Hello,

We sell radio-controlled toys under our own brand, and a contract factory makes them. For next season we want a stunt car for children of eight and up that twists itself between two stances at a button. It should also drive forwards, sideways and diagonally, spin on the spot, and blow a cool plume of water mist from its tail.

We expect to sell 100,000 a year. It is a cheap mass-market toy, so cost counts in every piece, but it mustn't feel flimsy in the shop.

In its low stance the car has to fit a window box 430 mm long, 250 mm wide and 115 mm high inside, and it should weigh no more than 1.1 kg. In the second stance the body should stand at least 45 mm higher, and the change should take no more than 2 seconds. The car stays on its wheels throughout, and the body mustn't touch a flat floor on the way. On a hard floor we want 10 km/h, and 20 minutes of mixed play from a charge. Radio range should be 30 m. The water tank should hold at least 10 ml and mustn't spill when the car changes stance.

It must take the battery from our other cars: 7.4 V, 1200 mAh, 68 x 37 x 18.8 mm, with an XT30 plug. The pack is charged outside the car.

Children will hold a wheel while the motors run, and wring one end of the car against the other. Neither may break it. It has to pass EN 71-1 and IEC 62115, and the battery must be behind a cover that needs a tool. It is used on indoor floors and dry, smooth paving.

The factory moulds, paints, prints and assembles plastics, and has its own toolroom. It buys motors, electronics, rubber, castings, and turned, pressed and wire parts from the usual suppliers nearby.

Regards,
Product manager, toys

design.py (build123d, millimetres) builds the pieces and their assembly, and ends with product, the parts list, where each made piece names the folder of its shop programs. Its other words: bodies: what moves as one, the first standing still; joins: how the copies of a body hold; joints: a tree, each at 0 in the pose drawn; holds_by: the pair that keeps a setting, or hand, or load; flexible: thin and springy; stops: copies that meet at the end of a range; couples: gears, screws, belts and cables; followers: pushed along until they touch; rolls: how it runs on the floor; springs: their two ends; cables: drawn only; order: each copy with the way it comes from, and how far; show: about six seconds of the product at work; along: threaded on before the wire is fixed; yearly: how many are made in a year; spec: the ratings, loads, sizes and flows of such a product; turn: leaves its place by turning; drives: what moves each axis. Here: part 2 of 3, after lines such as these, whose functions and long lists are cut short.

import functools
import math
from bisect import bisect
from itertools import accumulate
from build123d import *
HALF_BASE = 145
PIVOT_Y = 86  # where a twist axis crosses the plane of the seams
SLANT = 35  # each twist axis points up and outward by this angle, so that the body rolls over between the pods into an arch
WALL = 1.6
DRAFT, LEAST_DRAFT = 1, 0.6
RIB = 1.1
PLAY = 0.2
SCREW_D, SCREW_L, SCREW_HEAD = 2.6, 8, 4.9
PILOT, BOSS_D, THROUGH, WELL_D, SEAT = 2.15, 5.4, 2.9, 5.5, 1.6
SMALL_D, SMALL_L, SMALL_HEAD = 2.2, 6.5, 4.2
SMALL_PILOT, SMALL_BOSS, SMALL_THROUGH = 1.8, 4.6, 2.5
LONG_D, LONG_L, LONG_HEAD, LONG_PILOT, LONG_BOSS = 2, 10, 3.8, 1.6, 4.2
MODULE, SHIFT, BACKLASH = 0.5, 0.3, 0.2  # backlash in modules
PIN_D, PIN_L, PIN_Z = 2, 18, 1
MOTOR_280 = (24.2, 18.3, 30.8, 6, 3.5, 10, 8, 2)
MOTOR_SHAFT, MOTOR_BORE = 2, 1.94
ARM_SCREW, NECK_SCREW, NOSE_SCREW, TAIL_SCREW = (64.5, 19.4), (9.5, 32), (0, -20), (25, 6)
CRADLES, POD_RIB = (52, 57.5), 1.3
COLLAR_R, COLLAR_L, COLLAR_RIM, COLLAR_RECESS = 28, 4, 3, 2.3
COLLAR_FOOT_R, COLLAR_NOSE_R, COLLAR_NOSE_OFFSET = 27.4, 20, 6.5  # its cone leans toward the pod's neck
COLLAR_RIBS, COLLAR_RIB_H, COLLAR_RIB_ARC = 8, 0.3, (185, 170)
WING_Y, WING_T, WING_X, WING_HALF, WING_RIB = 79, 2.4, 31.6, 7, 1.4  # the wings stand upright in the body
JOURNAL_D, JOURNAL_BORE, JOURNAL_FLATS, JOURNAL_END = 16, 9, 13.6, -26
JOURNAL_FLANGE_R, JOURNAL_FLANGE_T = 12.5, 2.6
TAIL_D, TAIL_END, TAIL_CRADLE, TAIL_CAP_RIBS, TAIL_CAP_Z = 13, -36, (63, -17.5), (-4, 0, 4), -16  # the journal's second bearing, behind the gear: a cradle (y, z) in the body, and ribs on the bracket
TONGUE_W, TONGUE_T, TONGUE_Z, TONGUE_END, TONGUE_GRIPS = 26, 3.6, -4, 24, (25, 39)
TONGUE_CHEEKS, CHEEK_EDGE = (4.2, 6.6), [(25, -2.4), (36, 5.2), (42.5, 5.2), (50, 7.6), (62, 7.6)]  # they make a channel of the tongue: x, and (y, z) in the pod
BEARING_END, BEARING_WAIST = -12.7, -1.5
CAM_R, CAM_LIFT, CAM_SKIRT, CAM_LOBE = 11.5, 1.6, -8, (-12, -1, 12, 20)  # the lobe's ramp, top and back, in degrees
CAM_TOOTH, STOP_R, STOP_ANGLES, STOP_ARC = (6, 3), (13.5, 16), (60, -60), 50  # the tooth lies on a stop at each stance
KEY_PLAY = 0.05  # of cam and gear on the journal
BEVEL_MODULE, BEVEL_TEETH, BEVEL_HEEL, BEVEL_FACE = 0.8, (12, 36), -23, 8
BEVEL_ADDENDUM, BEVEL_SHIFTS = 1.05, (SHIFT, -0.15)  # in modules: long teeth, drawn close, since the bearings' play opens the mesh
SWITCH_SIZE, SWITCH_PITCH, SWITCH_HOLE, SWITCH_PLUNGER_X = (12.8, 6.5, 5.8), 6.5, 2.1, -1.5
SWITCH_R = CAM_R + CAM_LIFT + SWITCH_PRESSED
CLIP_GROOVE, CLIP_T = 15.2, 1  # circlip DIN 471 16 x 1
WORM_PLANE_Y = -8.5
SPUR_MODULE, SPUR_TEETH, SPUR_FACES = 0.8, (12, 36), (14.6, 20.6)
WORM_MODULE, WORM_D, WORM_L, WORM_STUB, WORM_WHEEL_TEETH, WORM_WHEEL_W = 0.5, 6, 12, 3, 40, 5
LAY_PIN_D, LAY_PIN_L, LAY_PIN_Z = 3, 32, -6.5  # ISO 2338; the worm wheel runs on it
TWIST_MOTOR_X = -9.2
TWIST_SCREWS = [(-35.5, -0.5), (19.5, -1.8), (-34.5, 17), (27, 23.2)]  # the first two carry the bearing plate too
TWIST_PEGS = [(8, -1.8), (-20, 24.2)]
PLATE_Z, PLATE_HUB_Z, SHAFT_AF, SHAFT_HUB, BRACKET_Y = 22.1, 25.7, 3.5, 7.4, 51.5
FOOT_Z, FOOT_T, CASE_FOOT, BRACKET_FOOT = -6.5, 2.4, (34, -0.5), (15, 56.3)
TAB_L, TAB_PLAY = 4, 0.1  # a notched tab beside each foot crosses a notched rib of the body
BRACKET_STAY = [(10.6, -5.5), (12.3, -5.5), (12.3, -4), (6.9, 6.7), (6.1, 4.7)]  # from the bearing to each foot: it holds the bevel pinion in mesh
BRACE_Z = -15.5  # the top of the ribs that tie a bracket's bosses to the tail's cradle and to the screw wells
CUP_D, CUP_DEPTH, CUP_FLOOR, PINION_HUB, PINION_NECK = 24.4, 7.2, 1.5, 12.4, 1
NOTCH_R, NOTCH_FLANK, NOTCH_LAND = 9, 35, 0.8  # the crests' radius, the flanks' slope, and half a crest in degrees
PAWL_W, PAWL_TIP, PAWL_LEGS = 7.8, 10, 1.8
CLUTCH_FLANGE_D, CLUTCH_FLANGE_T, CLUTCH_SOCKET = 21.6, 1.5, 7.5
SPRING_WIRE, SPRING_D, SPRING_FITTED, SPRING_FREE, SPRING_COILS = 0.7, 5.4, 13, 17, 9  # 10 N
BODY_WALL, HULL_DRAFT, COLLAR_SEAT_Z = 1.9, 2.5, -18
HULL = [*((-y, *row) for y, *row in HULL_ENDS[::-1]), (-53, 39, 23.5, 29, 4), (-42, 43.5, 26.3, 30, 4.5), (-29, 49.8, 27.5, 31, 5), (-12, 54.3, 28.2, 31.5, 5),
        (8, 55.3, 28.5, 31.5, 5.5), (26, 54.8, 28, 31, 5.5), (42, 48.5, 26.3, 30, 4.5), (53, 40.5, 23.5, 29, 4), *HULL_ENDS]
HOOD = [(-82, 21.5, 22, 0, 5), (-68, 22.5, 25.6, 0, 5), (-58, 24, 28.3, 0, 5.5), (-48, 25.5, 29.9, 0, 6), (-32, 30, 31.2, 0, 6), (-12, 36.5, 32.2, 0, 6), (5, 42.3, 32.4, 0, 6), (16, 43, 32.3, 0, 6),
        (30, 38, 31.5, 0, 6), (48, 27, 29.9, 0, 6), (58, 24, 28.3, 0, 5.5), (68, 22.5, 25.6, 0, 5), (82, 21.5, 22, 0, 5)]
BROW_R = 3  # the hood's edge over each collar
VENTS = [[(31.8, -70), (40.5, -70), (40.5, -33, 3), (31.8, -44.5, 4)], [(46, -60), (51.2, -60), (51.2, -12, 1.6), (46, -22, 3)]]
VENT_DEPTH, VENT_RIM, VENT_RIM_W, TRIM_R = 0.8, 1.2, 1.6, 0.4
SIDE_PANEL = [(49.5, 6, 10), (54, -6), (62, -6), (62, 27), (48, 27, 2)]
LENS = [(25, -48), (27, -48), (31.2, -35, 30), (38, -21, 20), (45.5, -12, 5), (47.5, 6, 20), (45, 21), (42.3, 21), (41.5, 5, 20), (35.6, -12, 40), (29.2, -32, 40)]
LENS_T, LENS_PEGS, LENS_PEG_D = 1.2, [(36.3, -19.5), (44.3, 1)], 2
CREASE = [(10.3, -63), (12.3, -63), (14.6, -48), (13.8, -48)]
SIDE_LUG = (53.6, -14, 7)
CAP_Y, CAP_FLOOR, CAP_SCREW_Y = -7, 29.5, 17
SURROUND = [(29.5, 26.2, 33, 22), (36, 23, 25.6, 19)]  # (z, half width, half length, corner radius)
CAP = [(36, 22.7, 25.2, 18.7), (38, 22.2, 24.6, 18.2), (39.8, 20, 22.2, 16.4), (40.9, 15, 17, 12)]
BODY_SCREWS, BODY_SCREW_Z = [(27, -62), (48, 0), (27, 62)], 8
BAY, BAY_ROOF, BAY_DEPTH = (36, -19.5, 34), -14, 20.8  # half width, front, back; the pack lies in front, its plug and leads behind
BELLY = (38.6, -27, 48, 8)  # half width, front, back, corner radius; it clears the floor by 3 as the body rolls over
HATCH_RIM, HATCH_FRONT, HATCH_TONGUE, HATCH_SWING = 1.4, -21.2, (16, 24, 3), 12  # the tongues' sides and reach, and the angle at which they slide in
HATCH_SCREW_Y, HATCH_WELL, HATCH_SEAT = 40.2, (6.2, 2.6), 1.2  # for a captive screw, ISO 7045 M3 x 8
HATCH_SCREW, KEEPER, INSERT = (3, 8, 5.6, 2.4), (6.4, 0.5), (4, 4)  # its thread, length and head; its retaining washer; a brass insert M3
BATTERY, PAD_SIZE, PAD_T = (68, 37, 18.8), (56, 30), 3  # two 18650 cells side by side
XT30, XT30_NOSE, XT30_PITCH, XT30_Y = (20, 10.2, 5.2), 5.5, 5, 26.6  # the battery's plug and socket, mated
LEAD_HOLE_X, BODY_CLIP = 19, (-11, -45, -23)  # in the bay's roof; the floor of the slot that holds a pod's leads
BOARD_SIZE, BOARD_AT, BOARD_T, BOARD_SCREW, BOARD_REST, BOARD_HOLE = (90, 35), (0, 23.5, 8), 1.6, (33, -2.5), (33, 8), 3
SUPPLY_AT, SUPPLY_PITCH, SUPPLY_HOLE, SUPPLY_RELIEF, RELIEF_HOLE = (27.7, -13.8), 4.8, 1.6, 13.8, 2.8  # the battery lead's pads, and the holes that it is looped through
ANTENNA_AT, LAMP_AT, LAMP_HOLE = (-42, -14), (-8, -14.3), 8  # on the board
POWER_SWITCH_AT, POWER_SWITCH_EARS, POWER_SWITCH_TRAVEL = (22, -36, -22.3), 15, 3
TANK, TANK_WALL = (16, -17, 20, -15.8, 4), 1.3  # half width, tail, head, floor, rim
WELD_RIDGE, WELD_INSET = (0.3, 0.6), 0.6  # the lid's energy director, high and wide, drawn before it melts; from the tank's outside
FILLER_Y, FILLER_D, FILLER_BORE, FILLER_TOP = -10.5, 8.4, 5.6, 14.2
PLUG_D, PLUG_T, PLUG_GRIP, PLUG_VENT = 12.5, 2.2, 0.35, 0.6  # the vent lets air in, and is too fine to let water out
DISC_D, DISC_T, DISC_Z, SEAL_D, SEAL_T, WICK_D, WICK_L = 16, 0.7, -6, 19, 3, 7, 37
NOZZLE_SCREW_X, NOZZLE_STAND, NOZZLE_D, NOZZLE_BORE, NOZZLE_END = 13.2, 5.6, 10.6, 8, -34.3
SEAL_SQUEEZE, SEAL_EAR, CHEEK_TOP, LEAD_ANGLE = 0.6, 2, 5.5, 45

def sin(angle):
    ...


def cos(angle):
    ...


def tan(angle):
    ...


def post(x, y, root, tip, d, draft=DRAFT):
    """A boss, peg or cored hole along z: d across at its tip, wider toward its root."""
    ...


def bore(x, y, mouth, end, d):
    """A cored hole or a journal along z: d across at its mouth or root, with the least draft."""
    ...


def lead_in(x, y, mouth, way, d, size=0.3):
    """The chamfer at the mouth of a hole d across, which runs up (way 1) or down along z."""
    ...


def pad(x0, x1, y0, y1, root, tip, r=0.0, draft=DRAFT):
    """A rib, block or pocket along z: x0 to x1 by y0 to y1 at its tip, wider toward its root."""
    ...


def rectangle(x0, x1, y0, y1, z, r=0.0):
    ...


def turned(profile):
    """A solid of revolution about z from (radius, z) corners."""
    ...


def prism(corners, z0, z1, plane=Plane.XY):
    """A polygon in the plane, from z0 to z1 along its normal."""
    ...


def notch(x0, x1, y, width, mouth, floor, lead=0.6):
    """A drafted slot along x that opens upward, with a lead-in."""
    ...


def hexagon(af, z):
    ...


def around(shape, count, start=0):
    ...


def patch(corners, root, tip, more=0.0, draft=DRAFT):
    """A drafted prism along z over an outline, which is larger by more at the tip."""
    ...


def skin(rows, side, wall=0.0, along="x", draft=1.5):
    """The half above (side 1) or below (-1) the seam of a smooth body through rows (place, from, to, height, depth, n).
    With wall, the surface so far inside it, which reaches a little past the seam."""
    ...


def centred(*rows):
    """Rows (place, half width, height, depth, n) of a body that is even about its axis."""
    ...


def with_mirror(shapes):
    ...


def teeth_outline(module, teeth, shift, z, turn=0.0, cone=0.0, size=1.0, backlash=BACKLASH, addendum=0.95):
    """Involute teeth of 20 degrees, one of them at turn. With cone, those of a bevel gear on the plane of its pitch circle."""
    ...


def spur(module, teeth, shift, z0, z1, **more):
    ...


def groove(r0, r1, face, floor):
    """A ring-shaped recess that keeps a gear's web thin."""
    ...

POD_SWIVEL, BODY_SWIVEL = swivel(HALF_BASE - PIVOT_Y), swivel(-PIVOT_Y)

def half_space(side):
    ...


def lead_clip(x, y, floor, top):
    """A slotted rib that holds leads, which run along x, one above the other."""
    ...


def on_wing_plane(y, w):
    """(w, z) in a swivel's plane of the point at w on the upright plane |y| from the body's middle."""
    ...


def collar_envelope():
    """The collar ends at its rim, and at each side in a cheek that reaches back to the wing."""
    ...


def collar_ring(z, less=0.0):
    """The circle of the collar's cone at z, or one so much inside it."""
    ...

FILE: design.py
def collar_room(wall):
    rings = [(Plane.XY.offset(-25), COLLAR_R - wall + 0.3), (Plane.XY.offset(-wall), COLLAR_R - wall - 0.2), (collar_ring(COLLAR_L)[0].offset(-wall), COLLAR_NOSE_R - wall / 2)]
    recess = post(0, 0, COLLAR_L, COLLAR_L - COLLAR_RECESS - wall, 2 * (JOURNAL_FLANGE_R + 0.3 + wall))
    return Solid.make_loft([Wire.make_circle(r, plane) for plane, r in rings], ruled=True) - recess


def sector(inner, outer, half, z):
    arcs = [Edge.make_three_point_arc(*((r * cos(a), r * sin(a), z) for a in (-half, 0, half))) for r in (inner, outer)]
    return Wire([*arcs, *(Edge.make_line(arcs[0] @ end, arcs[1] @ end) for end in (0, 1))])


def switch_screws():
    return [(SWITCH_R, SWITCH_PLUNGER_X + way * SWITCH_PITCH / 2) for way in (-1, 1)]


def make_collar():
    tube, r, floor = JOURNAL_D + 3.6, JOURNAL_D / 2, COLLAR_L - COLLAR_RECESS
    with BuildPart() as fittings:
        add(post(0, 0, COLLAR_L, BEARING_END, tube))  # the journal's bearing
        add([pad(tube / 2 - 1, COLLAR_R, -RIB / 2, RIB / 2, COLLAR_L, -COLLAR_RIM + 0.3).rotate(Axis.Z, a) for a in (55, 105, 155, 205, 255, 305)])
        stop = Solid.make_loft([sector(STOP_R[0] - more, STOP_R[1] + more, STOP_ARC / 2 + 4 * more, z) for z, more in ((CAM_SKIRT - CAM_TOOTH[1], 0), (COLLAR_L, 0.25))], ruled=True)
        face = CAM_TOOTH[0] / 2 + 0.02
        beside = prism([(face, -20), (face, CAM_SKIRT), (face - 0.2, COLLAR_L + 1), (20, COLLAR_L + 1), (20, -20)], -20, 20, Plane.XZ)
        add([stop.rotate(Axis.Z, angle) & beside for angle in STOP_ANGLES])  # the two stances
        add([post(x, y, COLLAR_L, CAM_SKIRT, LONG_BOSS) for x, y in switch_screws()])
    with BuildPart() as collar:
        add(turned([(0, -20), (COLLAR_R + 0.35, -20), (COLLAR_R, 0), (0, 0)]))
        add(Solid.make_loft([Wire.make_circle(radius, plane) for plane, radius in (collar_ring(0), collar_ring(COLLAR_L))], ruled=True))
        for k in range(COLLAR_RIBS):  # ridges on the cone's upper side
            plane, radius = collar_ring((k + 0.35) * COLLAR_L / COLLAR_RIBS)
            ridge = Face(Wire.make_polygon([(radius + way * half, 0, z) for way, half, z in ((-1, 0.7, -0.6), (1, 0.7, -0.6), (1, 0.2, COLLAR_RIB_H), (-1, 0.2, COLLAR_RIB_H))]))
            add(plane * Solid.revolve(ridge, COLLAR_RIB_ARC[1], Axis.Z).rotate(Axis.Z, COLLAR_RIB_ARC[0]))
        add(prism([on_wing_plane(WING_Y + t * WING_T / 2, w * WING_HALF) for t, w in ((1, -1), (-1, -1), (-1, 1), (1, 1))], -WING_X - 1, WING_X + 1, Plane.YZ) & post(0, 0, -25, 0, 2 * WING_X - 1, 1))
        add(collar_envelope(), mode=Mode.INTERSECT)
        add(collar_room(WALL + 0.2), mode=Mode.SUBTRACT)
        add(fittings.part & collar_room(WALL / 2))
        add(post(0, 0, COLLAR_L + 1, floor, 2 * JOURNAL_FLANGE_R + 0.6), mode=Mode.SUBTRACT)  # for the journal's flange
        add([bore(x, y, CAM_SKIRT, 0, LONG_PILOT) for x, y in switch_screws()], mode=Mode.SUBTRACT)
        add(turned([(0, BEARING_END), (r + 0.22, BEARING_END), (r + 0.1, BEARING_WAIST), (r + 0.13, floor - 0.6), (r + 0.8, floor), (0, floor)]), mode=Mode.SUBTRACT)
    return collar.part


def keyed(z0, z1, more=0.0):
    """The journal's section with its two flats."""
    return post(0, 0, z0, z1, JOURNAL_D + more, 0) & pad(-(JOURNAL_FLATS + more) / 2, (JOURNAL_FLATS + more) / 2, -20, 20, z0, z1, draft=0)


JOURNAL_FACE = COLLAR_L - COLLAR_RECESS + PLAY / 2


def tongue_channel():
    """The room between the tongue's cheeks, which opens along the twist axis."""
    half = TONGUE_CHEEKS[0]
    return pad(-half, half, -11, 21, 60, JOURNAL_FACE, draft=0.5)


def tail_room():
    """The bearing of a journal's tail, in the body."""
    return BODY_SWIVEL * post(0, 0, TAIL_END - 9, JOURNAL_END + 9, TAIL_D + PLAY, 0)


def make_journal():
    """A hollow journal with a flange, a tail for its second bearing, and a tongue of channel section that lies level in the pod's neck."""
    face, to_swivel = JOURNAL_FACE, POD_SWIVEL.location.inverse()
    back, r = face + JOURNAL_FLANGE_T, JOURNAL_FLANGE_R
    with BuildPart() as tongue:
        corners = ((-TONGUE_W / 2, -1), (0, -1), (TONGUE_W / 2, -1), (TONGUE_W / 2, 1), (0, 1), (-TONGUE_W / 2, 1))
        add(Solid.extrude(Face(Wire.make_polygon([(x, TONGUE_END, TONGUE_Z + z * (TONGUE_T / 2 - abs(x) * tan(LEAST_DRAFT))) for x, z in corners])), (0, HALF_BASE - PIVOT_Y, 0)))
        cheeks = prism([(CHEEK_EDGE[0][0], TONGUE_Z), (CHEEK_EDGE[-1][0], TONGUE_Z), *CHEEK_EDGE[::-1]], -TONGUE_CHEEKS[1], TONGUE_CHEEKS[1], Plane.YZ)
        add(cheeks - POD_SWIVEL * tongue_channel())
        add(POD_SWIVEL * turned([(0, back - 0.5), (r - 1.4, back - 0.5), (r + 40, back + 20), (r + 40, 60), (0, 60)]), mode=Mode.INTERSECT)  # its root flares from the flange
        for way in (1, -1):  # notches for the neck's bosses
            with BuildSketch(Plane.XY.offset(TONGUE_Z)):
                with Locations((way * (NECK_SCREW[0] + 5), NECK_SCREW[1])):
                    SlotCenterToCenter(10, BOSS_D + PLAY)
            extrude(amount=TONGUE_T, both=True, mode=Mode.SUBTRACT)
    with BuildPart() as journal:
        with BuildSketch(Plane.XZ):
            Polygon((0, face + 0.2), (r, face + 0.2 + r * tan(0.6)), (r, back - r * tan(0.6)), (0, back), (-r, back - r * tan(0.6)), (-r, face + 0.2 + r * tan(0.6)), align=None)
        extrude(amount=r, both=True)
        Cylinder(r, 4 * back, mode=Mode.INTERSECT)
        add([post(0, 0, face, face + 1, JOURNAL_D + 5, 0), post(0, 0, face, BEARING_END - 0.1, JOURNAL_D, 0), keyed(JOURNAL_END, BEARING_END)])
        add(to_swivel * tongue.part)
        seat = BEVEL_HEEL - 0.05
        add(turned([(CLIP_GROOVE / 2, seat), (JOURNAL_D, seat), (JOURNAL_D, seat - CLIP_T - 0.1), (CLIP_GROOVE / 2, seat - CLIP_T - 0.1)]), mode=Mode.SUBTRACT)
        add(turned([(JOURNAL_D / 2 - 0.5, JOURNAL_END), (JOURNAL_D / 2 + 0.5, JOURNAL_END), (JOURNAL_D / 2 + 0.5, JOURNAL_END + 1)]), mode=Mode.SUBTRACT)
        add(turned([(0, TAIL_END), (TAIL_D / 2 - 0.4, TAIL_END), (TAIL_D / 2, TAIL_END + 0.4), (TAIL_D / 2, JOURNAL_END), (0, JOURNAL_END)]))
        add(post(0, 0, TAIL_END, back + 0.2, JOURNAL_BORE, 0.6), mode=Mode.SUBTRACT)  # the leads' way
    return journal.part


BEVEL_CONES = (pinion_cone := math.degrees(math.atan(sin(SLANT) / (BEVEL_TEETH[1] / BEVEL_TEETH[0] + cos(SLANT)))), SLANT - pinion_cone)
BEVEL_R = [BEVEL_MODULE * teeth / 2 for teeth in BEVEL_TEETH]
BEVEL_TOE = BEVEL_HEEL + BEVEL_FACE * cos(BEVEL_CONES[1])
_, PINION_HEEL_Y, SHAFT_Z = BODY_SWIVEL.from_local_coords((0, -BEVEL_R[1], BEVEL_HEEL)) + Vector(0, 0, BEVEL_R[0])


def bevel(which, heel, turn, neck=0.0):
    """Teeth that taper toward the point where the twist axis meets the shaft's, and run on by neck behind their heel."""
    cone, shift = BEVEL_CONES[which], BEVEL_SHIFTS[which]
    ends = [(heel + z, 1 - z * tan(cone) / BEVEL_R[which]) for z in (-neck, BEVEL_FACE * cos(cone))]
    return Solid.make_loft([teeth_outline(BEVEL_MODULE, BEVEL_TEETH[which], shift, z, turn, cone, size, addendum=BEVEL_ADDENDUM) for z, size in ends], ruled=True)


def make_bevel_gear():
    with BuildPart() as gear:
        add(bevel(1, BEVEL_HEEL, 0))
        add(turned([(9.3, BEVEL_HEEL), (12.1, BEVEL_HEEL), (10.2, BEVEL_HEEL + 3.5), (9.4, BEVEL_HEEL + 3.5)]), mode=Mode.SUBTRACT)
        add(keyed(JOURNAL_END, 0, KEY_PLAY), mode=Mode.SUBTRACT)
    return gear.part


def make_cam():
    """Its tooth lies on a stop of the collar at each stance; 7 degrees before, a lobe closes the stance switch."""
    web, end = BEARING_END - 0.1, BEVEL_TOE + 0.05
    with BuildPart() as cam:
        add(turned([(0, CAM_SKIRT), (CAM_R, CAM_SKIRT), (CAM_R - 0.06, end + 2.2), (CAM_R - 2, end), (0, end)]))
        with BuildSketch(Plane.XY.offset(CAM_SKIRT)):
            with BuildLine():
                foot, start, stop, back = ((radius * cos(a), radius * sin(a)) for radius, a in zip((CAM_R - 0.2, *[CAM_R + CAM_LIFT] * 2, CAM_R - 0.2), CAM_LOBE))
                RadiusArc(start, stop, -CAM_R - CAM_LIFT)
                Polyline(stop, back, foot, start)
            make_face()
        lobe = extrude(amount=-4.6, taper=0.5, mode=Mode.PRIVATE)
        add(with_mirror([lobe]))
        add(pad(-CAM_TOOTH[0] / 2, CAM_TOOTH[0] / 2, CAM_R - 0.5, STOP_R[1] - 0.2, CAM_SKIRT, CAM_SKIRT - CAM_TOOTH[1], draft=0))
        add([post(0, 0, CAM_SKIRT, web, JOURNAL_D + 4.3), keyed(JOURNAL_END, 0, KEY_PLAY)], mode=Mode.SUBTRACT)
    return cam.part


def hex_bore(mouth, end, more):
    """A seat for the twist shaft, larger than it by more, with a lead-in."""
    seat = Solid.extrude(Face(hexagon(SHAFT_AF + more, mouth)), (0, 0, end - mouth))
    return [seat, lead_in(0, 0, mouth, math.copysign(1, end - mouth), SHAFT_AF, 0.6)]


SHAFT_END = BRACKET_Y - PLAY - CUP_FLOOR - CUP_DEPTH
PINION_HEEL = -PINION_HEEL_Y - SHAFT_END
NOTCH_HALF = 180 / BEVEL_TEETH[0] - NOTCH_LAND
NOTCH_APEX = NOTCH_R * (cos(NOTCH_HALF) + sin(NOTCH_HALF) * tan(NOTCH_FLANK))
PAWL_Z = (CLUTCH_FLANGE_T + PLAY / 2, CUP_DEPTH - PLAY / 2)


def make_bevel_pinion():
    """Its cup has a notch for each tooth, so that the pods come into step however the clutch is put together."""
    back, shoulder, toe = CUP_DEPTH + CUP_FLOOR, PINION_HEEL - PINION_NECK, PINION_HEEL + BEVEL_FACE
    corners = ((NOTCH_R, -NOTCH_HALF), (NOTCH_APEX, 0), (NOTCH_R, NOTCH_HALF))
    notches = [(r * cos(a + k * 360 / BEVEL_TEETH[0]), r * sin(a + k * 360 / BEVEL_TEETH[0])) for k in range(BEVEL_TEETH[0]) for r, a in corners]
    with BuildPart() as pinion:
        add(bevel(0, PINION_HEEL, 180 / BEVEL_TEETH[0], PINION_NECK))
        add([bore(0, 0, 0, back, CUP_D), bore(0, 0, back, shoulder, PINION_HUB)])  # the hub runs in the bracket
        add([post(0, 0, 0, CLUTCH_FLANGE_T, CLUTCH_FLANGE_D + PLAY, 0), lead_in(0, 0, 0, 1, CLUTCH_FLANGE_D + PLAY)], mode=Mode.SUBTRACT)
        add(patch(notches, 0, CUP_DEPTH, draft=LEAST_DRAFT), mode=Mode.SUBTRACT)
        add([bore(0, 0, 0, shoulder - 1.8, PINION_HUB - 3.6), bore(0, 0, back, toe, 3.2)], mode=Mode.SUBTRACT)
    return pinion.part


def make_clutch_hub():
    """It is pressed on until the shaft meets the end of its socket. Its fork drives the two pawls."""
    half, top = (PAWL_W + 0.3) / 2, PAWL_Z[1]
    with BuildPart() as hub:
        add([post(0, 0, 0, CLUTCH_FLANGE_T, CLUTCH_FLANGE_D, 0), post(0, 0, 0, -CLUTCH_SOCKET, SHAFT_HUB - 0.3)])
        add(turned([(0, CLUTCH_FLANGE_T), (NOTCH_R - 0.15, CLUTCH_FLANGE_T), (NOTCH_R - 0.21, top - 0.4), (NOTCH_R - 0.6, top), (0, top)]))
        add(notch(-NOTCH_R, NOTCH_R, 0, 2 * half, top, CLUTCH_FLANGE_T, 0.4), mode=Mode.SUBTRACT)
        add(around(pad(-3, 3, half + 1.4, NOTCH_R - 2, top, CLUTCH_FLANGE_T, 0.5), 2), mode=Mode.SUBTRACT)  # keeps the fork's walls even
        add(hex_bore(-CLUTCH_SOCKET, 0, -0.08), mode=Mode.SUBTRACT)
    return hub.part


def make_clutch_pawl():
    """Its nose lies in a notch of the cup, and its legs straddle the spring."""
    half, gap, seat = PAWL_W / 2, SPRING_D / 2 + 0.15, SPRING_FITTED / 2
    side = [(PAWL_TIP, (NOTCH_APEX - PAWL_TIP) / tan(NOTCH_FLANK)), (NOTCH_APEX - half * tan(NOTCH_FLANK), half), (PAWL_LEGS, half), (PAWL_LEGS, gap), (seat, gap)]
    with BuildPart() as pawl:
        add(patch(side + [(x, -y) for x, y in side[::-1]], 0, PAWL_Z[1] - PAWL_Z[0], draft=0.5))
    return pawl.part


def make_clutch_spring():
    with BuildPart() as spring:
        Cylinder(SPRING_D / 2, SPRING_FITTED, align=(Align.CENTER, Align.CENTER, Align.MIN))
        Hole(SPRING_D / 2 - SPRING_WIRE)
    return spring.part


def make_twist_shaft():
    with BuildPart() as shaft:
        with BuildSketch():
            RegularPolygon(SHAFT_AF / 2, 6, major_radius=False)
        extrude(amount=SHAFT_END, both=True)
    return shaft.part


GEARBOX = Plane.XZ.offset(-WORM_PLANE_Y)
SHAFT_AT = (0, SHAFT_Z)
LAY_AT = (-SPUR_MODULE * sum(SPUR_TEETH) / 2, SHAFT_Z)
WORM_WHEEL_R = WORM_MODULE * WORM_WHEEL_TEETH / 2
WORM_Y, WORM_PITCH, WORM_X = LAY_AT[1] + WORM_WHEEL_R + WORM_D / 2, math.pi * WORM_MODULE, LAY_AT[0] + WORM_L / 2
WORM_BORE_L, SPUR_BACK = MOTOR_280[5] - TWIST_MOTOR_X + WORM_X, SPUR_FACES[0] - 2


def make_spur_wheel():
    """It slides on the shaft's hexagon, between the worm case and the bearing plate."""
    z0, z1 = SPUR_FACES
    with BuildPart() as gear:
        add(spur(SPUR_MODULE, SPUR_TEETH[1], -SHIFT, z0, z1))
        add([groove(SHAFT_HUB / 2 + more, SPUR_MODULE * SPUR_TEETH[1] / 2 - 3, face, face + deep) for face, deep, more in ((z0, 2, 0), (z1, -2, 1))], mode=Mode.SUBTRACT)
        add([post(0, 0, z0, SPUR_BACK, SHAFT_HUB - 0.1), post(0, 0, z1, PLATE_Z - PLAY, SHAFT_HUB + 1.9), bore(0, 0, PLATE_Z - PLAY, PLATE_HUB_Z, SHAFT_HUB)])  # the long hub runs in the bearing plate
        add(hex_bore(PLATE_HUB_Z, 0, 0.08), mode=Mode.SUBTRACT)
    return gear.part


def make_worm_wheel():
    """The wheel and the spur pinion are one moulding. Behind the spur wheel the pinion's teeth thicken, so that they draw."""
    half, foot, top = WORM_WHEEL_W / 2, SPUR_FACES[0] - 0.6, SPUR_FACES[1] + 0.5
    with BuildPart() as gear:
        add(spur(WORM_MODULE, WORM_WHEEL_TEETH, 0, -half, half))
        add(groove(LAY_PIN_D / 2 + 1.7, WORM_WHEEL_R - 2.2, -half, 0), mode=Mode.SUBTRACT)
        add(Solid.make_loft([teeth_outline(SPUR_MODULE, SPUR_TEETH[0], SHIFT, half, size=1.03, backlash=-0.4), teeth_outline(SPUR_MODULE, SPUR_TEETH[0], SHIFT, foot)], ruled=True))
        add([spur(SPUR_MODULE, SPUR_TEETH[0], SHIFT, foot, top), post(0, 0, top, PLATE_Z - PLAY, LAY_PIN_D + 3)])
        add([post(0, 0, end, (PLATE_Z - PLAY - half) / 2, LAY_PIN_D + 0.12, 0.5) for end in (-half, PLATE_Z - PLAY)], mode=Mode.SUBTRACT)  # two drafted pins form the bore
        add(lead_in(0, 0, -half, 1, LAY_PIN_D + 0.3), mode=Mode.SUBTRACT)
    return gear.part


def make_worm():
    """One start, right-handed; its groove crosses +x at z = 0."""
    tip, root = WORM_D / 2 + WORM_MODULE, WORM_D / 2 - 1.25 * WORM_MODULE
    gap = lambda r: WORM_PITCH / 4 + 0.03 + (r - WORM_D / 2) * tan(20)
    section = Face(Wire.make_polygon([(r, 0, way * gap(r)) for r, way in ((root, -1), (tip + 0.1, -1), (tip + 0.1, 1), (root, 1))]))
    turn = Solid.sweep(section, Wire([Edge.make_helix(WORM_PITCH, WORM_PITCH, WORM_D / 2)]), is_frenet=True)
    with BuildPart() as worm:
        add(post(0, 0, 0, WORM_L, 2 * tip, 0).rotate(Axis.Z, 45))
        for k in range(-1, round(WORM_L / WORM_PITCH) + 1):
            add(turn.translate((0, 0, k * WORM_PITCH)), mode=Mode.SUBTRACT)
        add(post(0, 0, WORM_L - 1, WORM_L + 4, WORM_STUB, 0))
        add(worm_bore(0), mode=Mode.SUBTRACT)
    return worm.part


def worm_bore(start):
    """The motor's shaft is pressed in as far as the step."""
    return [post(0, 0, start, WORM_BORE_L, MOTOR_BORE, 0), post(0, 0, 0, WORM_L - 1.5, 1, 0), lead_in(0, 0, 0, 1, MOTOR_BORE)]


def along_worm(x0, x1, d):
    return Solid.make_cylinder(d / 2, x1 - x0, Plane((x0, WORM_Y, 0), z_dir=(1, 0, 0)))


def worm_chambers(side, wall):
    """The room for motor, worm and wheel in the front (side 1) or rear half of the worm case, larger by wall."""
    can, flats, length = MOTOR_280[:3]
    x0, x1, start = TWIST_MOTOR_X - 0.05, TWIST_MOTOR_X + length + 0.1, -side * (wall == 0)
    motor = along_worm(x0 - wall - 1, x1 + wall + 1, can + 0.06 + 2 * wall) & pad(x0 - wall, x1 + wall, WORM_Y - flats / 2 + 0.02 - wall, WORM_Y + flats / 2 - 0.02 + wall, start, side * 15, draft=0.5)
    worm = pad(WORM_X - WORM_L - 0.2 - wall, x0 - 1.5, WORM_Y - 5, WORM_Y + 4.2 + wall, start, side * (4.3 + wall))
    return [motor, worm, post(*LAY_AT, start, side * (4.2 + wall), 2 * (WORM_WHEEL_R + 1 + wall)), along_worm(WORM_X - WORM_L - 4.3 - wall, x0, WORM_STUB + 0.15 + 2 * wall)]


def tab_notch(x, z0, z1):
    """The notch in a plate's tab, which straddles a rib of the body."""
    half, foot = (RIB + TAB_PLAY) / 2 + 0.04, FOOT_Z - TAB_L
    return prism([(x - half - 0.6, foot), (x + half + 0.6, foot), (x + half, foot + 0.6), (x + half, foot + TAB_L / 2 + 0.2), (x - half, foot + TAB_L / 2 + 0.2), (x - half, foot + 0.6)], z0, z1)


def foot(x, z0, z1, screw):
    """A level foot from z0 to z1, slotted from its end to the screw."""
    way = math.copysign(1, z1 - z0)
    with BuildPart() as lug:
        add(pad(x - 3.8, x + 3.8, FOOT_Z + 0.04, FOOT_Z + FOOT_T - 0.04, z0, z1, draft=0.5))
        with BuildSketch(Plane.XZ.offset(-FOOT_Z + 1)):
            with Locations((x, screw + way * 5)):
                SlotCenterToCenter(10, THROUGH, rotation=90)
        extrude(amount=-4, mode=Mode.SUBTRACT)
    return lug.part


def worm_case(side):
    top, end, wide = WORM_Y + MOTOR_280[1] / 2 + 1.4, TWIST_MOTOR_X + MOTOR_280[2], CASE_FOOT[0] + 4.8
    right = TWIST_SCREWS[3][0] + 3.3
    flange = [(-wide, FOOT_Z, 1), (wide, FOOT_Z, 1), (wide, 0, 2), (right, 5), (right, top, 3.4), (-24, top, 3), (-wide, TWIST_SCREWS[2][1] + 2.8, 3)]
    with BuildPart() as case:
        add(patch(flange, 0, side * WALL, draft=0))
        add([chamber & half_space(side) for chamber in worm_chambers(side, 1.5)])
        if side > 0:
            add([post(x, y, 1, z, BOSS_D, 0.6) for (x, y), z in zip(TWIST_SCREWS, (PLATE_Z, PLATE_Z, SCREW_L, SCREW_L))])
            add(post(*SHAFT_AT, 1, SPUR_BACK - PLAY, SHAFT_HUB, 0.6))  # behind the spur wheel
        else:
            screw = WORM_PLANE_Y - CASE_FOOT[1]
            for x in (CASE_FOOT[0], -CASE_FOOT[0]):
                add([foot(x, -1, screw - 3.5, screw), pad(x - 3.5, x + 3.5, FOOT_Z - TAB_L, FOOT_Z + 1, 0, -WALL, draft=0) - tab_notch(x, -WALL, 0)])
        add(worm_chambers(side, 0), mode=Mode.SUBTRACT)
        add(along_worm(TWIST_MOTOR_X - 3, TWIST_MOTOR_X + 1, MOTOR_280[6] + 0.1), mode=Mode.SUBTRACT)
        add(pad(end - 1, end + 5, WORM_Y - 4.4, WORM_Y + 4.4, -side, side * 9.6), mode=Mode.SUBTRACT)  # for the motor's rear bearing and terminals
        add(bore(*SHAFT_AT, -side, side * 15, SHAFT_AF + 1.5), mode=Mode.SUBTRACT)  # the twist shaft passes clear
        if side < 0:
            seat = -WORM_WHEEL_W / 2 - PLAY
            add([post(*LAY_AT, -5, z, LAY_PIN_D + 3.4) for z in (seat, LAY_PIN_Z - 1.4)])
            add([post(*LAY_AT, seat, LAY_PIN_Z, LAY_PIN_D - 0.03, 0), lead_in(*LAY_AT, seat, -1, LAY_PIN_D - 0.03)], mode=Mode.SUBTRACT)
            add([post(x, y, -30, 1, THROUGH, 0) for x, y in TWIST_SCREWS], mode=Mode.SUBTRACT)
        else:
            add([bore(x, y, 0, PLATE_Z / 2, PILOT) for x, y in TWIST_SCREWS] + [bore(x, y, PLATE_Z, PLATE_Z / 2, PILOT) for x, y in TWIST_SCREWS[:2]], mode=Mode.SUBTRACT)
            add(post(*LAY_AT, 0, 10, SPUR_MODULE * SPUR_TEETH[0] + 3.6, 0), mode=Mode.SUBTRACT)  # for the spur pinion
        for x, y in TWIST_PEGS:
            add(post(x, y, 0, -WALL, 2.4, 0) if side > 0 else post(x, y, 1, -WALL - 1, 2.5, 0), mode=Mode.ADD if side > 0 else Mode.SUBTRACT)
    return case.part


def make_worm_case_front():
    return worm_case(1)


def make_worm_case_rear():
    return worm_case(-1)


def make_bearing_plate():
    """It keeps the spur pinion and the spur wheel in mesh."""
    face, end, ((lx, ly), (rx, ry)) = PLATE_Z + WALL, LAY_PIN_Z + LAY_PIN_L + PLAY, TWIST_SCREWS[:2]
    with BuildPart() as plate:
        add(patch([(lx - 3.4, -5, 3), (rx + 3.4, -5, 3), (rx + 3.4, ry + 3, 3), (0, SHAFT_Z + 7, 8), (LAY_AT[0], SHAFT_Z + 5.5, 8), (lx - 3.4, ly + 3, 3)], PLATE_Z, face, draft=0))
        add([post(*SHAFT_AT, face, PLATE_HUB_Z, SHAFT_HUB + 3.2), post(*LAY_AT, face, end + 1.3, LAY_PIN_D + 2.8)])
        add([bore(*SHAFT_AT, PLATE_HUB_Z, PLATE_Z, SHAFT_HUB + 0.28), post(*LAY_AT, 0, end, LAY_PIN_D + 0.06, 0)], mode=Mode.SUBTRACT)
        add([lead_in(*SHAFT_AT, PLATE_Z, 1, SHAFT_HUB + PLAY), lead_in(*LAY_AT, PLATE_Z, 1, LAY_PIN_D + 0.06)], mode=Mode.SUBTRACT)
        add([post(x, y, 0, 30, THROUGH, 0) for x, y in TWIST_SCREWS[:2]], mode=Mode.SUBTRACT)
    return plate.part


BRACKET_END = -PINION_HEEL_Y - PINION_NECK - 0.4


def make_shaft_bracket():
    """An upright plate on two stayed feet, with the bearing for a bevel pinion's hub and a saddle for its cup. Three ribs cap the bearing of the journal's tail."""
    face, (x, screw), cap = BRACKET_Y + WALL, BRACKET_FOOT, TAIL_CAP_RIBS[-1] + 1.5
    side = [(cap, TAIL_CAP_Z), (cap + 4, FOOT_Z - TAB_L), (x + 4.2, FOOT_Z - TAB_L), (x + 4.2, FOOT_Z + 3.6, 1)]
    with BuildPart() as bracket:
        add(patch([*side, (0, SHAFT_Z + 12.5, 9), *((-across, *rest) for across, *rest in side[::-1])], BRACKET_Y, face, draft=0))
        add(post(*SHAFT_AT, face, BRACKET_END, PINION_HUB + 3))
        saddle = [sector(CUP_D / 2 + 0.1 - more, CUP_D / 2 + 1.3 + more, 45 + 5 * more, z) for z, more in ((SHAFT_END + 0.5, 0), (BRACKET_Y, 0.085))]
        add(Pos(*SHAFT_AT) * Solid.make_loft(saddle, ruled=True).rotate(Axis.Z, -90))
        add([foot(way * x, face - 0.5, screw + 3.2, screw) for way in (1, -1)])
        add(pad(-x + 3, x - 3, FOOT_Z + 0.3, FOOT_Z + 1.5, face - 0.5, face + 3.4))  # stiffens it between the feet
        add(with_mirror([patch(BRACKET_STAY, face - 0.5, BRACKET_END - 0.2, draft=LEAST_DRAFT)]))
        add([pad(at - POD_RIB / 2, at + POD_RIB / 2, TAIL_CAP_Z + 0.2, SHAFT_Z - 5, face - 0.5, BRACKET_END - 0.2) for at in TAIL_CAP_RIBS])
        add(Plane.XZ.location.inverse() * tail_room(), mode=Mode.SUBTRACT)
        add([bore(*SHAFT_AT, BRACKET_Y, BRACKET_END, PINION_HUB + PLAY), lead_in(*SHAFT_AT, BRACKET_Y, 1, PINION_HUB + PLAY)], mode=Mode.SUBTRACT)
        add([tab_notch(way * x, BRACKET_Y, face) for way in (1, -1)], mode=Mode.SUBTRACT)
    return bracket.part


BAY_FLOOR = BAY_ROOF - BAY_DEPTH
INSERT_Z = BAY_FLOOR - WALL + HATCH_WELL[1] + HATCH_SEAT + KEEPER[1]
XT30_Z = BAY_FLOOR + PLAY + XT30[2] / 2


def hull(side, wall=0.0):
    return skin(centred(*HULL), side, wall, "y", HULL_DRAFT)


def hood(wall=0.0):
    return skin(centred(*HOOD), 1, wall, "y")


def both_ends(shapes):
    return [*shapes, *(s.rotate(Axis.Z, 180) for s in shapes)]


def beyond_ends(at=0.0):
    return both_ends([BODY_SWIVEL * post(0, 0, at, 80, 200, 0)])


def collar_seats(more=0.0):
    """Round the collars' rims. They reach further in at the sides than over the chin."""
    short, deep = (BODY_SWIVEL * post(0, 0, 2, -COLLAR_RIM - behind - more, 2 * (COLLAR_R + more) + 0.3, 0) for behind in (0.3, 3))
    return both_ends([short + (deep & post(0, 0, 40, COLLAR_SEAT_Z - more, 300, 0))])


def body_screws():
    return [(way * x, y) for x, y in BODY_SCREWS for way in (1, -1)]


def cap_outline(z, half_w, half_l, r, more=0.0):
    return rectangle(-half_w - more, half_w + more, CAP_Y - half_l - more, CAP_Y + half_l + more, z, r + more)


def cap_seat(more, down):
    """The recess in the hood for the cap's surround."""
    return Solid.make_loft([cap_outline(z, *SURROUND[0][1:], more + (z - CAP_FLOOR) * tan(2)) for z in (CAP_FLOOR - down, 40)], ruled=True)


def cap_screws():
    return [(0, CAP_Y - CAP_SCREW_Y), (0, CAP_Y + CAP_SCREW_Y)]

def wing_slots(side):
    """Ribs before, behind and at the end of each collar wing."""
    far, middle = side * 35, (WING_Y - PIVOT_Y) * tan(SLANT)
    y0, y1 = -WING_Y - WING_T / 2 - 0.15, -WING_Y + WING_T / 2 + 0.15
    end = middle + side * (WING_HALF / cos(SLANT) + WING_T / 2 * tan(SLANT) + 0.1)
    ribs = [pad(COLLAR_R + 0.8, 50, y0 - WING_RIB, y0, far, 0, draft=0.5), pad(COLLAR_R + 0.8, 50, y1, y1 + WING_RIB, far, 0, draft=0.5), pad(COLLAR_R + 1, COLLAR_R + 1 + RIB, y0 - 0.5, y1 + 0.5, far, end, draft=0.5)]
    return both_ends(with_mirror(ribs))


def trim(side, shape):
    """A rim or panel that stands out of the hull. Its edges are rounded, since a child grips the car there."""
    raised = (hull(side, -VENT_RIM) & shape).solid()
    face = max(raised.faces().filter_by(GeomType.BSPLINE), key=lambda face: len(face.edges()))
    return raised.fillet(TRIM_R, [edge for edge in face.edges() if side * edge.center().Z > TRIM_R])


def decorate(side):
    """The raised rims and panels on a half of the hull, and the recesses of its vents, which reach under the rims."""
    far = side * 35
    vents = VENTS + [[(x, -y + 4, *r) for x, y, *r in vent[::-1]] for vent in VENTS[:1]]
    rims = [patch(vent, 0, far, more=VENT_RIM_W - 0.3, draft=0.6) - patch(vent, far, -side, draft=0.6) for vent in vents]
    raised = with_mirror([trim(side, shape) for shape in (*rims, patch(SIDE_PANEL, 0, far, draft=0.6))])
    sunk = with_mirror([patch(vent, far, -side, more=VENT_RIM_W / 4, draft=0.6) for vent in vents])
    return raised, Compound(sunk) - hull(side, VENT_DEPTH)


def top_room(wall):
    """All that lies further inside the upper shell than wall."""
    with BuildPart() as room:
        add([hull(1, wall), hood(wall)])
        add([*beyond_ends(-wall), cap_seat(wall, wall * 0.85)], mode=Mode.SUBTRACT)
    return room.part


def brow():
    """The hood, cut off over each collar and rounded there."""
    with BuildPart() as cut:
        add(hood())
        add(beyond_ends(), mode=Mode.SUBTRACT)
        fillet([edge for edge in cut.edges() if abs(edge.center().X) < 1 and edge.center().Z > 10], BROW_R)
    return cut.part


def make_body_top():
    raised, sunk = decorate(1)
    with BuildPart() as room:
        add(top_room(BODY_WALL))
        add(wing_slots(1), mode=Mode.SUBTRACT)
        add([post(x, y, 35, BODY_SCREW_Z, BOSS_D, 0.6) - bore(x, y, BODY_SCREW_Z, 36, PILOT) for x, y in body_screws()], mode=Mode.SUBTRACT)
    with BuildPart() as shell:
        add([hull(1), brow()])
        add(sunk, mode=Mode.SUBTRACT)
        add(raised)
        add(Compound(with_mirror([patch(CREASE, 20, 35, draft=0)])) & hood(-0.5))
        add(Compound(with_mirror([patch(LENS, 35, 5, draft=0)])) - hull(1, VENT_DEPTH + 0.1), mode=Mode.SUBTRACT)
        add(beyond_ends() + collar_seats() + [cap_seat(0.15, 0)], mode=Mode.SUBTRACT)
        add(room.part, mode=Mode.SUBTRACT)
        add([post(x, y, 25, 31, THROUGH, 0) for x, y in cap_screws()], mode=Mode.SUBTRACT)
        add(post(BOARD_AT[0] + LAMP_AT[0], BOARD_AT[1] + LAMP_AT[1], 25, 31, LAMP_HOLE, 0), mode=Mode.SUBTRACT)  # lets the status lamp light the cap
        add(with_mirror([post(x, y, 18, 35, LENS_PEG_D, 0) for x, y in LENS_PEGS]), mode=Mode.SUBTRACT)
    return shell.part


def belly(more, root, tip):
    half, front, back, r = BELLY
    return pad(-half - more, half + more, front - more, back + more, root, tip, r + more)


def bay(more):
    half, front, back = BAY
    return pad(-half - more, half + more, front - more, back + more, BAY_FLOOR - 5, BAY_ROOF + more, 1.5 + more, 0.6)


def hatch_outline(more):
    half, back, r = BELLY[0] - HATCH_RIM + more, BELLY[2] - HATCH_RIM + more, BELLY[3] - HATCH_RIM + more
    front = HATCH_FRONT - PLAY - more
    return [(-half, front, 3 + more), (half, front, 3 + more), (half, back, r), (-half, back, r)]


def tongue_notches():
    """In the bay's front wall. The hatch's tongues reach through them, and lie on the belly's floor."""
    return with_mirror([pad(HATCH_TONGUE[0] - 0.3, HATCH_TONGUE[1] + 0.3, HATCH_FRONT - PLAY, BAY[1] + 1, BAY_FLOOR, BAY_FLOOR + 3.4, draft=0)])


def insert_pocket(more=0.0):
    """For the hatch's screw well, and for the brass insert above it."""
    well = post(0, HATCH_SCREW_Y, BAY_FLOOR - 1, INSERT_Z + more, HATCH_WELL[0] + 2.9 + 2 * more)
    return [well, post(0, HATCH_SCREW_Y, INSERT_Z, INSERT_Z + HATCH_SCREW[1] - 0.7 + more, INSERT[0] - 0.08 + 2 * more, DRAFT * bool(more))]


def pack_ribs():
    """Ribs in the bay that centre the battery. Those behind it make a nest for its plug, which the hatch closes."""
    (x, y), (half, front, back), root, tip = (size / 2 + PLAY for size in BATTERY[:2]), BAY, BAY_ROOF + 0.5, BAY_ROOF - 13
    (long, wide, high), low = (size / 2 + PLAY for size in XT30), BAY_FLOOR + 2
    ribs = [pad(27, 27 + RIB, front - 0.7, -y, root, tip, draft=0.5), *(pad(x, half + 0.7, at, at + RIB, root, tip, draft=0.5) for at in (-10, 9))]
    nest = [pad(7, 7 + RIB, y, back + 0.7, root, low, draft=0.5), pad(7.5, long + 1.8, XT30_Y - RIB / 2, XT30_Y + RIB / 2, root, low, draft=0.5)]
    return with_mirror(ribs + [rib - pad(-long, long, XT30_Y - wide, XT30_Y + wide, BAY_FLOOR, XT30_Z + high) for rib in nest])


def tail_cradle():
    """The lower half of the bearing for a journal's tail."""
    y, top = TAIL_CRADLE
    with BuildPart() as cradle:
        add([pad(-TAIL_D / 2 - 2.5, TAIL_D / 2 + 2.5, -y - WALL / 2, -y + WALL / 2, -35, top, draft=0.5), pad(-POD_RIB / 2, POD_RIB / 2, -y - 3.5, -y + 2, -35, top - 1, draft=0.5)])
        add(tail_room(), mode=Mode.SUBTRACT)
    return cradle.part


def braces():
    """Ribs from the bosses of a shaft bracket to the tail's cradle and to the screw wells, which keep bevel pinion and gear together."""
    boss, ribs = Vector(BRACKET_FOOT[0], -BRACKET_FOOT[1]), []
    for end in ((TAIL_D / 2 + 1.5, -TAIL_CRADLE[0]), BODY_SCREWS[0]):
        way = Vector(end) - boss
        ribs.append(Plane(boss, x_dir=way, z_dir=(0, 0, 1)) * pad(0, way.length, -RIB / 2, RIB / 2, -35, BRACE_Z, draft=0.5))
    return with_mirror(ribs)


def tab_rib(x, screw, plate):
    """A rib from the boss of a foot, notched for the tab of its plate, which stands at y = plate."""
    y0, y1 = sorted([screw, plate + math.copysign(3.2, plate - screw)])
    top = FOOT_Z - 0.3
    return pad(x - RIB / 2, x + RIB / 2, y0, y1, -35, top, draft=0.5) - notch(x - 2, x + 2, plate, WALL + TAB_PLAY, top, top - TAB_L / 2)


def body_wells(more=0.0):
    return [post(x, y, -40, BODY_SCREW_Z - SEAT + more, WELL_D + 2 * more, 0.6) for x, y in body_screws()]


def bottom_room(wall):
    """All that lies further inside the lower shell than wall. Its end walls stand upright inside, so that the core draws."""
    y, r = PIVOT_Y - wall * 1.3 * cos(SLANT), COLLAR_R + 0.8
    with BuildPart() as room:
        add([hull(-1, wall), belly(-wall - 0.4, -20, BAY_FLOOR + wall * 0.85)])
        ends = Solid.make_loft([Wire.make_ellipse(r + more, r * sin(SLANT) + more, Plane((0, y, z))) for z, more in ((-40, -0.3), (2, 0.3))], ruled=True)
        add(pad(-60, 60, -y, y, 2, -40, draft=0.6) + both_ends([ends]), mode=Mode.INTERSECT)
        add(bay(wall * 0.8), mode=Mode.SUBTRACT)
    return room.part


def feet():
    """Where the twist gearbox and the shaft's brackets are screwed down."""
    return [(way * x, y) for x, y in (CASE_FOOT, BRACKET_FOOT, (BRACKET_FOOT[0], -BRACKET_FOOT[1])) for way in (1, -1)]


def board_screws():
    return [(BOARD_AT[0] + way * BOARD_SCREW[0], BOARD_AT[1] + BOARD_SCREW[1]) for way in (1, -1)]


def make_body_bottom():
    raised, sunk = decorate(-1)
    (sx, sy, sz), (rx, ry) = POWER_SWITCH_AT, (BOARD_REST[0], BOARD_AT[1] + BOARD_REST[1])
    bosses = [(x, y, FOOT_Z, BOSS_D) for x, y in feet()] + [(sx + way * POWER_SWITCH_EARS / 2, sy, sz, SMALL_BOSS) for way in (1, -1)]
    pilots = [bore(x, y, FOOT_Z, FOOT_Z + FOOT_T - SCREW_L - 0.7, PILOT) for x, y in feet()] + [bore(x, y, z, z - SMALL_L - 0.2, SMALL_PILOT) for x, y, z, _ in bosses[-2:]]
    tall = [(x, y, FOOT_Z) for x, y in feet()[2:]] + [(x, y, BOARD_AT[2]) for x, y in board_screws()]
    ribs = with_mirror([tab_rib(*CASE_FOOT, WORM_PLANE_Y + WALL / 2), *(tab_rib(BRACKET_FOOT[0], way * BRACKET_FOOT[1], way * (BRACKET_Y + WALL / 2)) for way in (1, -1))])
    with BuildPart() as room:
        add(bottom_room(BODY_WALL))
        add(wing_slots(-1) + both_ends([tail_cradle(), lead_clip(*BODY_CLIP, BODY_CLIP[2] + 9)]), mode=Mode.SUBTRACT)
        add([post(x, y, -40, z, d, 0.6) for x, y, z, d in bosses] + ribs + both_ends(braces()), mode=Mode.SUBTRACT)
        add([insert_pocket(1.3)[0], insert_pocket(2)[1], pad(-2.5, 2.5, BAY[2], HATCH_SCREW_Y, BAY_FLOOR, INSERT_Z + HATCH_SCREW[1])], mode=Mode.SUBTRACT)
        add([post(x, y, -40, 1, WELL_D + 2.6, 0.6) for x, y in body_screws()], mode=Mode.SUBTRACT)
    with BuildPart() as shell:
        add(hull(-1))
        add(sunk, mode=Mode.SUBTRACT)
        add(raised)
        add(with_mirror([post(*SIDE_LUG[:2], 0, -SIDE_LUG[2], 3.4, 6)]))
        add(belly(0, -20, BAY_FLOOR - WALL))
        add(beyond_ends() + collar_seats(), mode=Mode.SUBTRACT)
        add(room.part, mode=Mode.SUBTRACT)
        add(pilots, mode=Mode.SUBTRACT)
        add([post(x, y, -1, BODY_SCREW_Z + 1, WELL_D + 2.4, 0.6) for x, y in body_screws()])
        add([post(x, y, BAY_ROOF + 1, BOARD_AT[2], BOSS_D, 0.6) - bore(x, y, BOARD_AT[2], BOARD_AT[2] - SCREW_L, PILOT) for x, y in board_screws()])
        add([post(x, y, -40, z - SCREW_L - 1.2, THROUGH, 0.6) for x, y, z in tall[:4]] + [post(x, y, BAY_ROOF, z - SCREW_L - 1.2, THROUGH, 0.6) for x, y, z in tall[4:]], mode=Mode.SUBTRACT)  # tall bosses are cored from below
        add(with_mirror([pad(rx - x, rx + x, ry - y, ry + y, BAY_ROOF + 1, BOARD_AT[2], draft=0.6) for x, y in ((2.7, RIB / 2), (RIB / 2, 2.7))]))  # crossed ribs under the board's plugs
        add([bay(0), patch(hatch_outline(0), BAY_FLOOR - 5, BAY_FLOOR), *tongue_notches(), *insert_pocket()], mode=Mode.SUBTRACT)
        add(pad(LEAD_HOLE_X - 3, LEAD_HOLE_X + 3, XT30_Y - 5.5, XT30_Y + 5.5, BAY_ROOF - 1, BAY_ROOF + 3, 1, 0), mode=Mode.SUBTRACT)  # the battery's socket comes down through it
        add(pack_ribs())
        add(body_wells(), mode=Mode.SUBTRACT)
        add([post(x, y, BODY_SCREW_Z + 2, BODY_SCREW_Z, BOSS_D + PLAY, 0) for x, y in body_screws()], mode=Mode.SUBTRACT)
        add([post(x, y, 0, BODY_SCREW_Z + 1, THROUGH, 0) for x, y in body_screws()], mode=Mode.SUBTRACT)
        add(pad(sx - 3.6, sx + 3.6, sy - 2, sy + 2, -35, -25, 0.5, 0), mode=Mode.SUBTRACT)  # for the power switch's lever
    return shell.part


def make_battery_hatch():
    """Two tongues hold its front edge, and one sunk screw its back."""
    (x0, x1, reach), (well, deep), floor = HATCH_TONGUE, HATCH_WELL, BODY_WALL * 0.85 + 0.05
    tip = HATCH_FRONT - reach
    with BuildPart() as hatch:
        add(patch(hatch_outline(-PLAY), 0, -WALL, draft=0))
        with GridLocations(9, 0, 7, 1):  # skid ribs
            add(pad(-RIB / 2, RIB / 2, -15, 30, -WALL + 0.2, -WALL - 1.2, draft=5))
        tongue = [(HATCH_FRONT, 0), (BAY[1] + 0.1, 0), (BAY[1], 3), (tip + 0.4, 3), (tip, 2.6), (tip, floor + 0.4), (tip + 0.6, floor), (HATCH_FRONT, floor)]
        add(with_mirror([prism(tongue, x0, x1, Plane.YZ)]))
        add(post(0, HATCH_SCREW_Y, 0, deep + HATCH_SEAT - WALL, well + 2.4))
        add([post(0, HATCH_SCREW_Y, -WALL, deep - WALL, well), post(0, HATCH_SCREW_Y, 0, 5, HATCH_SCREW[0] + 0.4, 0)], mode=Mode.SUBTRACT)
    return hatch.part


def make_cap_surround():
    (z0, *foot), (z1, *top) = SURROUND
    with BuildPart() as ring:
        add(Solid.make_loft([cap_outline(z0, *foot), cap_outline(z1, *top)], ruled=True))
        add(Solid.make_loft([cap_outline(z0, *foot, -1.8), cap_outline(z1 - 1.3, *top, -1)], ruled=True), mode=Mode.SUBTRACT)
        add(Solid.make_loft([cap_outline(z, *top, -2.4) for z in (z0, z1 + 1)]), mode=Mode.SUBTRACT)
    return ring.part


def make_top_cap():
    z0, *top = SURROUND[1]
    with BuildPart() as cap:
        add(Solid.make_loft([cap_outline(*row) for row in CAP]))
        add(Solid.make_loft([cap_outline(z, *top, -2.4 - PLAY) for z in (z0 - 1.5, z0)]))  # spigot
        room = Solid.make_loft([cap_outline(z, *top, -3.8 - more) for z, more in ((z0 - 2, 0), (z0 + 2, 0.1), (CAP[-1][0] - 1.5, 4))], ruled=True)
        add(room, mode=Mode.SUBTRACT)
        add([post(x, y, CAP[-1][0] - 1, CAP_FLOOR, BOSS_D) for x, y in cap_screws()])
        add([bore(x, y, CAP_FLOOR, CAP[-1][0] - 1.6, PILOT) for x, y in cap_screws()], mode=Mode.SUBTRACT)
    return cap.part


def make_right_lens():
    with BuildPart() as lens:
        add(patch(LENS, 5, 35, more=-0.15, draft=0) & hull(1, VENT_DEPTH + 0.05 - LENS_T))
        pegs = [post(x, y, 35, 5, LENS_PEG_D - 0.1, 0) - hull(1, BODY_WALL + 0.8) for x, y in LENS_PEGS]
        add(hull(1, VENT_DEPTH + 0.05) - pegs, mode=Mode.SUBTRACT)
    return lens.part


def make_left_lens():
    return mirror(make_right_lens(), Plane.YZ)


DISC = Plane((0, TANK[1], DISC_Z), x_dir=(1, 0, 0), z_dir=(0, -1, 0))  # on the tank's tail wall, facing aft


def tank_wall(less, root, tip):
    half, tail, head, _, _ = TANK
    return pad(-half + less, half - less, tail + less, head - less, root, tip, max(2 - less, 0.4), 0.5)


def make_tank():
    half, _, _, floor, rim = TANK
    with BuildPart() as tank:
        add(tank_wall(0, rim, floor))
        cheeks = post(0, 0, -0.5, SEAL_T + 0.5, SEAL_D + 2.4) & pad(-half, half, -8, CHEEK_TOP, -1, SEAL_T + 1)
        add([DISC * cheeks, DISC * pad(-NOZZLE_SCREW_X, NOZZLE_SCREW_X, -1.8, 1.8, -0.5, SEAL_T + 0.5)])  # these hold the disc's seal
        add([DISC * post(way * NOZZLE_SCREW_X, 0, -1, NOZZLE_STAND, SMALL_BOSS) for way in (1, -1)])
        add(tank_wall(TANK_WALL, rim + 1, floor + TANK_WALL), mode=Mode.SUBTRACT)
        add(pad(-5.5, 5.5, 10, 10 + RIB, floor + 1, DISC_Z, draft=0.5))  # carries the wick's end
        add([DISC * post(0, 0, 0, SEAL_T + 1, SEAL_D + 0.2, 0), DISC * post(0, 0, 1, -WICK_L + 4, WICK_D, 0)], mode=Mode.SUBTRACT)
        add([DISC * bore(way * NOZZLE_SCREW_X, 0, NOZZLE_STAND, 0, SMALL_PILOT) for way in (1, -1)], mode=Mode.SUBTRACT)
    return tank.part


def make_tank_lid():
    """It stands on its energy director, which runs all round, clear of the filler's neck."""
    rim, (high, wide) = TANK[4], WELD_RIDGE
    under, (half, tail, head, _, _) = rim + high, TANK
    wall = [(-half, tail, 2), (half, tail, 2), (half, head, 2), (-half, head, 2)]
    flank = math.degrees(math.atan((wide - 0.1) / 2 / high))
    with BuildPart() as lid:
        add(tank_wall(0.1, under, under + TANK_WALL))
        add(patch(wall, under, rim, 0.05 - WELD_INSET, flank) - patch(wall, rim, under, -wide / 2 - WELD_INSET, flank))
        add(tank_wall(TANK_WALL - 0.1, under, rim - 1) - tank_wall(TANK_WALL + 0.9, rim - 2, under))  # a tongue locates it for welding
        add(post(0, FILLER_Y, under + 1, FILLER_TOP, FILLER_D - 0.2, 0.6))
        add(bore(0, FILLER_Y, FILLER_TOP, under, FILLER_BORE), mode=Mode.SUBTRACT)
    return lid.part


def make_mist_nozzle():
    seat, face, end = SEAL_T - SEAL_SQUEEZE, NOZZLE_STAND + WALL, TANK[1] - NOZZLE_END
    with BuildPart() as nozzle:
        with BuildSketch(Plane.XY.offset(NOZZLE_STAND)):
            Circle(SEAL_D / 2 - 0.1)
            SlotCenterToCenter(2 * NOZZLE_SCREW_X, SMALL_BOSS + 1)
            with GridLocations(2 * NOZZLE_SCREW_X, 0, 2, 1):
                Circle(SMALL_THROUGH / 2, mode=Mode.SUBTRACT)
        extrude(amount=WALL)
        add(turned([(DISC_D / 2 - 1.3, seat), (SEAL_D / 2 - 0.5, seat), (SEAL_D / 2 - 0.4, NOZZLE_STAND), (DISC_D / 2 - 1.4, NOZZLE_STAND)]))  # presses the seal
        add(post(0, 0, face, end, NOZZLE_D - 0.2, 0.6))
        add(post(0, 0, NOZZLE_STAND, end, NOZZLE_BORE, 0.6), mode=Mode.SUBTRACT)
    return nozzle.part


def make_disc_seal():
    with BuildPart() as seal:
        Cylinder(SEAL_D / 2, SEAL_T)
        with Locations((0, CHEEK_TOP + 0.1, 0)):  # ears rest on the tank's cheeks and key the seal
            Box(SEAL_D, SEAL_EAR, SEAL_EAR, align=(Align.CENTER, Align.MIN, Align.CENTER))
        Hole(DISC_D / 2 - 1.5)
        Cylinder(DISC_D / 2, DISC_T, mode=Mode.SUBTRACT)
        add(pad(0, SEAL_D, -1.1, 1.1, SEAL_T, -DISC_T / 2, draft=0).rotate(Axis.Z, LEAD_ANGLE), mode=Mode.SUBTRACT)  # for the disc's leads, on the dry side
    return seal.part


def make_filler_plug():
    r = FILLER_BORE / 2 + PLUG_GRIP
    with BuildPart() as plug:
        with BuildSketch(Plane.XZ) as profile:
            Polygon((PLUG_VENT / 2, 0), (1.2, 0), (1.4, -5), (r - 0.7, -5), (r, -4), (r, 0), (PLUG_D / 2, 0), (PLUG_D / 2 - 0.2, PLUG_T), (PLUG_VENT / 2, PLUG_T), align=None)
            fillet(profile.vertices().group_by(Axis.Y)[-1].sort_by(Axis.X)[-1], 0.8)
        revolve(axis=Axis.Z)
        add(prism([(0, PLUG_T), (PLUG_D, PLUG_T - 2.2), (PLUG_D, PLUG_T + 1), (0, PLUG_T + 1)], -PLUG_D, PLUG_D, Plane.XZ), mode=Mode.SUBTRACT)  # slopes to a thumb edge
    return plug.part


def make_battery_pad():
    with BuildPart() as cushion:
        with BuildSketch():
            RectangleRounded(*PAD_SIZE, 3)
        extrude(amount=PAD_T)
    return cushion.part


def make_main_board():
    with BuildPart() as board:
        with BuildSketch():
            RectangleRounded(*BOARD_SIZE, 2)
            with Locations(BOARD_SCREW, (-BOARD_SCREW[0], BOARD_SCREW[1])):
                Circle(BOARD_HOLE / 2, mode=Mode.SUBTRACT)
            for x, d in ((0, SUPPLY_HOLE), (SUPPLY_RELIEF, RELIEF_HOLE)):
                with Locations(*[(SUPPLY_AT[0] + x, SUPPLY_AT[1] + k * SUPPLY_PITCH) for k in range(2)]):
                    Circle(d / 2, mode=Mode.SUBTRACT)
        extrude(amount=BOARD_T)
    return board.part


def tapping_screw(d, length, head):
    high = 0.83 * d
    with BuildPart() as screw:
        add(turned([(0, -length), (0.1 * d, -length), (d / 2, 0.8 * d - length), (d / 2, 0), (head / 2, 0), (head / 2, 0.58 * high), (head / 3, high), (0, high)]))
        with Locations((0, 0, high)):
            for angle in (0, 90):
                Box(0.55 * head, 0.2 * d, high, rotation=(0, 0, angle), mode=Mode.SUBTRACT)
    return screw.part


def make_screw():
    return tapping_screw(SCREW_D, SCREW_L, SCREW_HEAD)


def make_small_screw():
    return tapping_screw(SMALL_D, SMALL_L, SMALL_HEAD)


def make_switch_screw():
    return tapping_screw(LONG_D, LONG_L, LONG_HEAD)


def dowel(d, length):
    with BuildPart() as pin:
        Cylinder(d / 2, length, align=(Align.CENTER, Align.CENTER, Align.MIN))
        chamfer(pin.edges().filter_by(GeomType.CIRCLE), d / 10)
    return pin.part


def make_gear_pin():
    return dowel(PIN_D, PIN_L)


def make_worm_wheel_pin():
    return dowel(LAY_PIN_D, LAY_PIN_L)
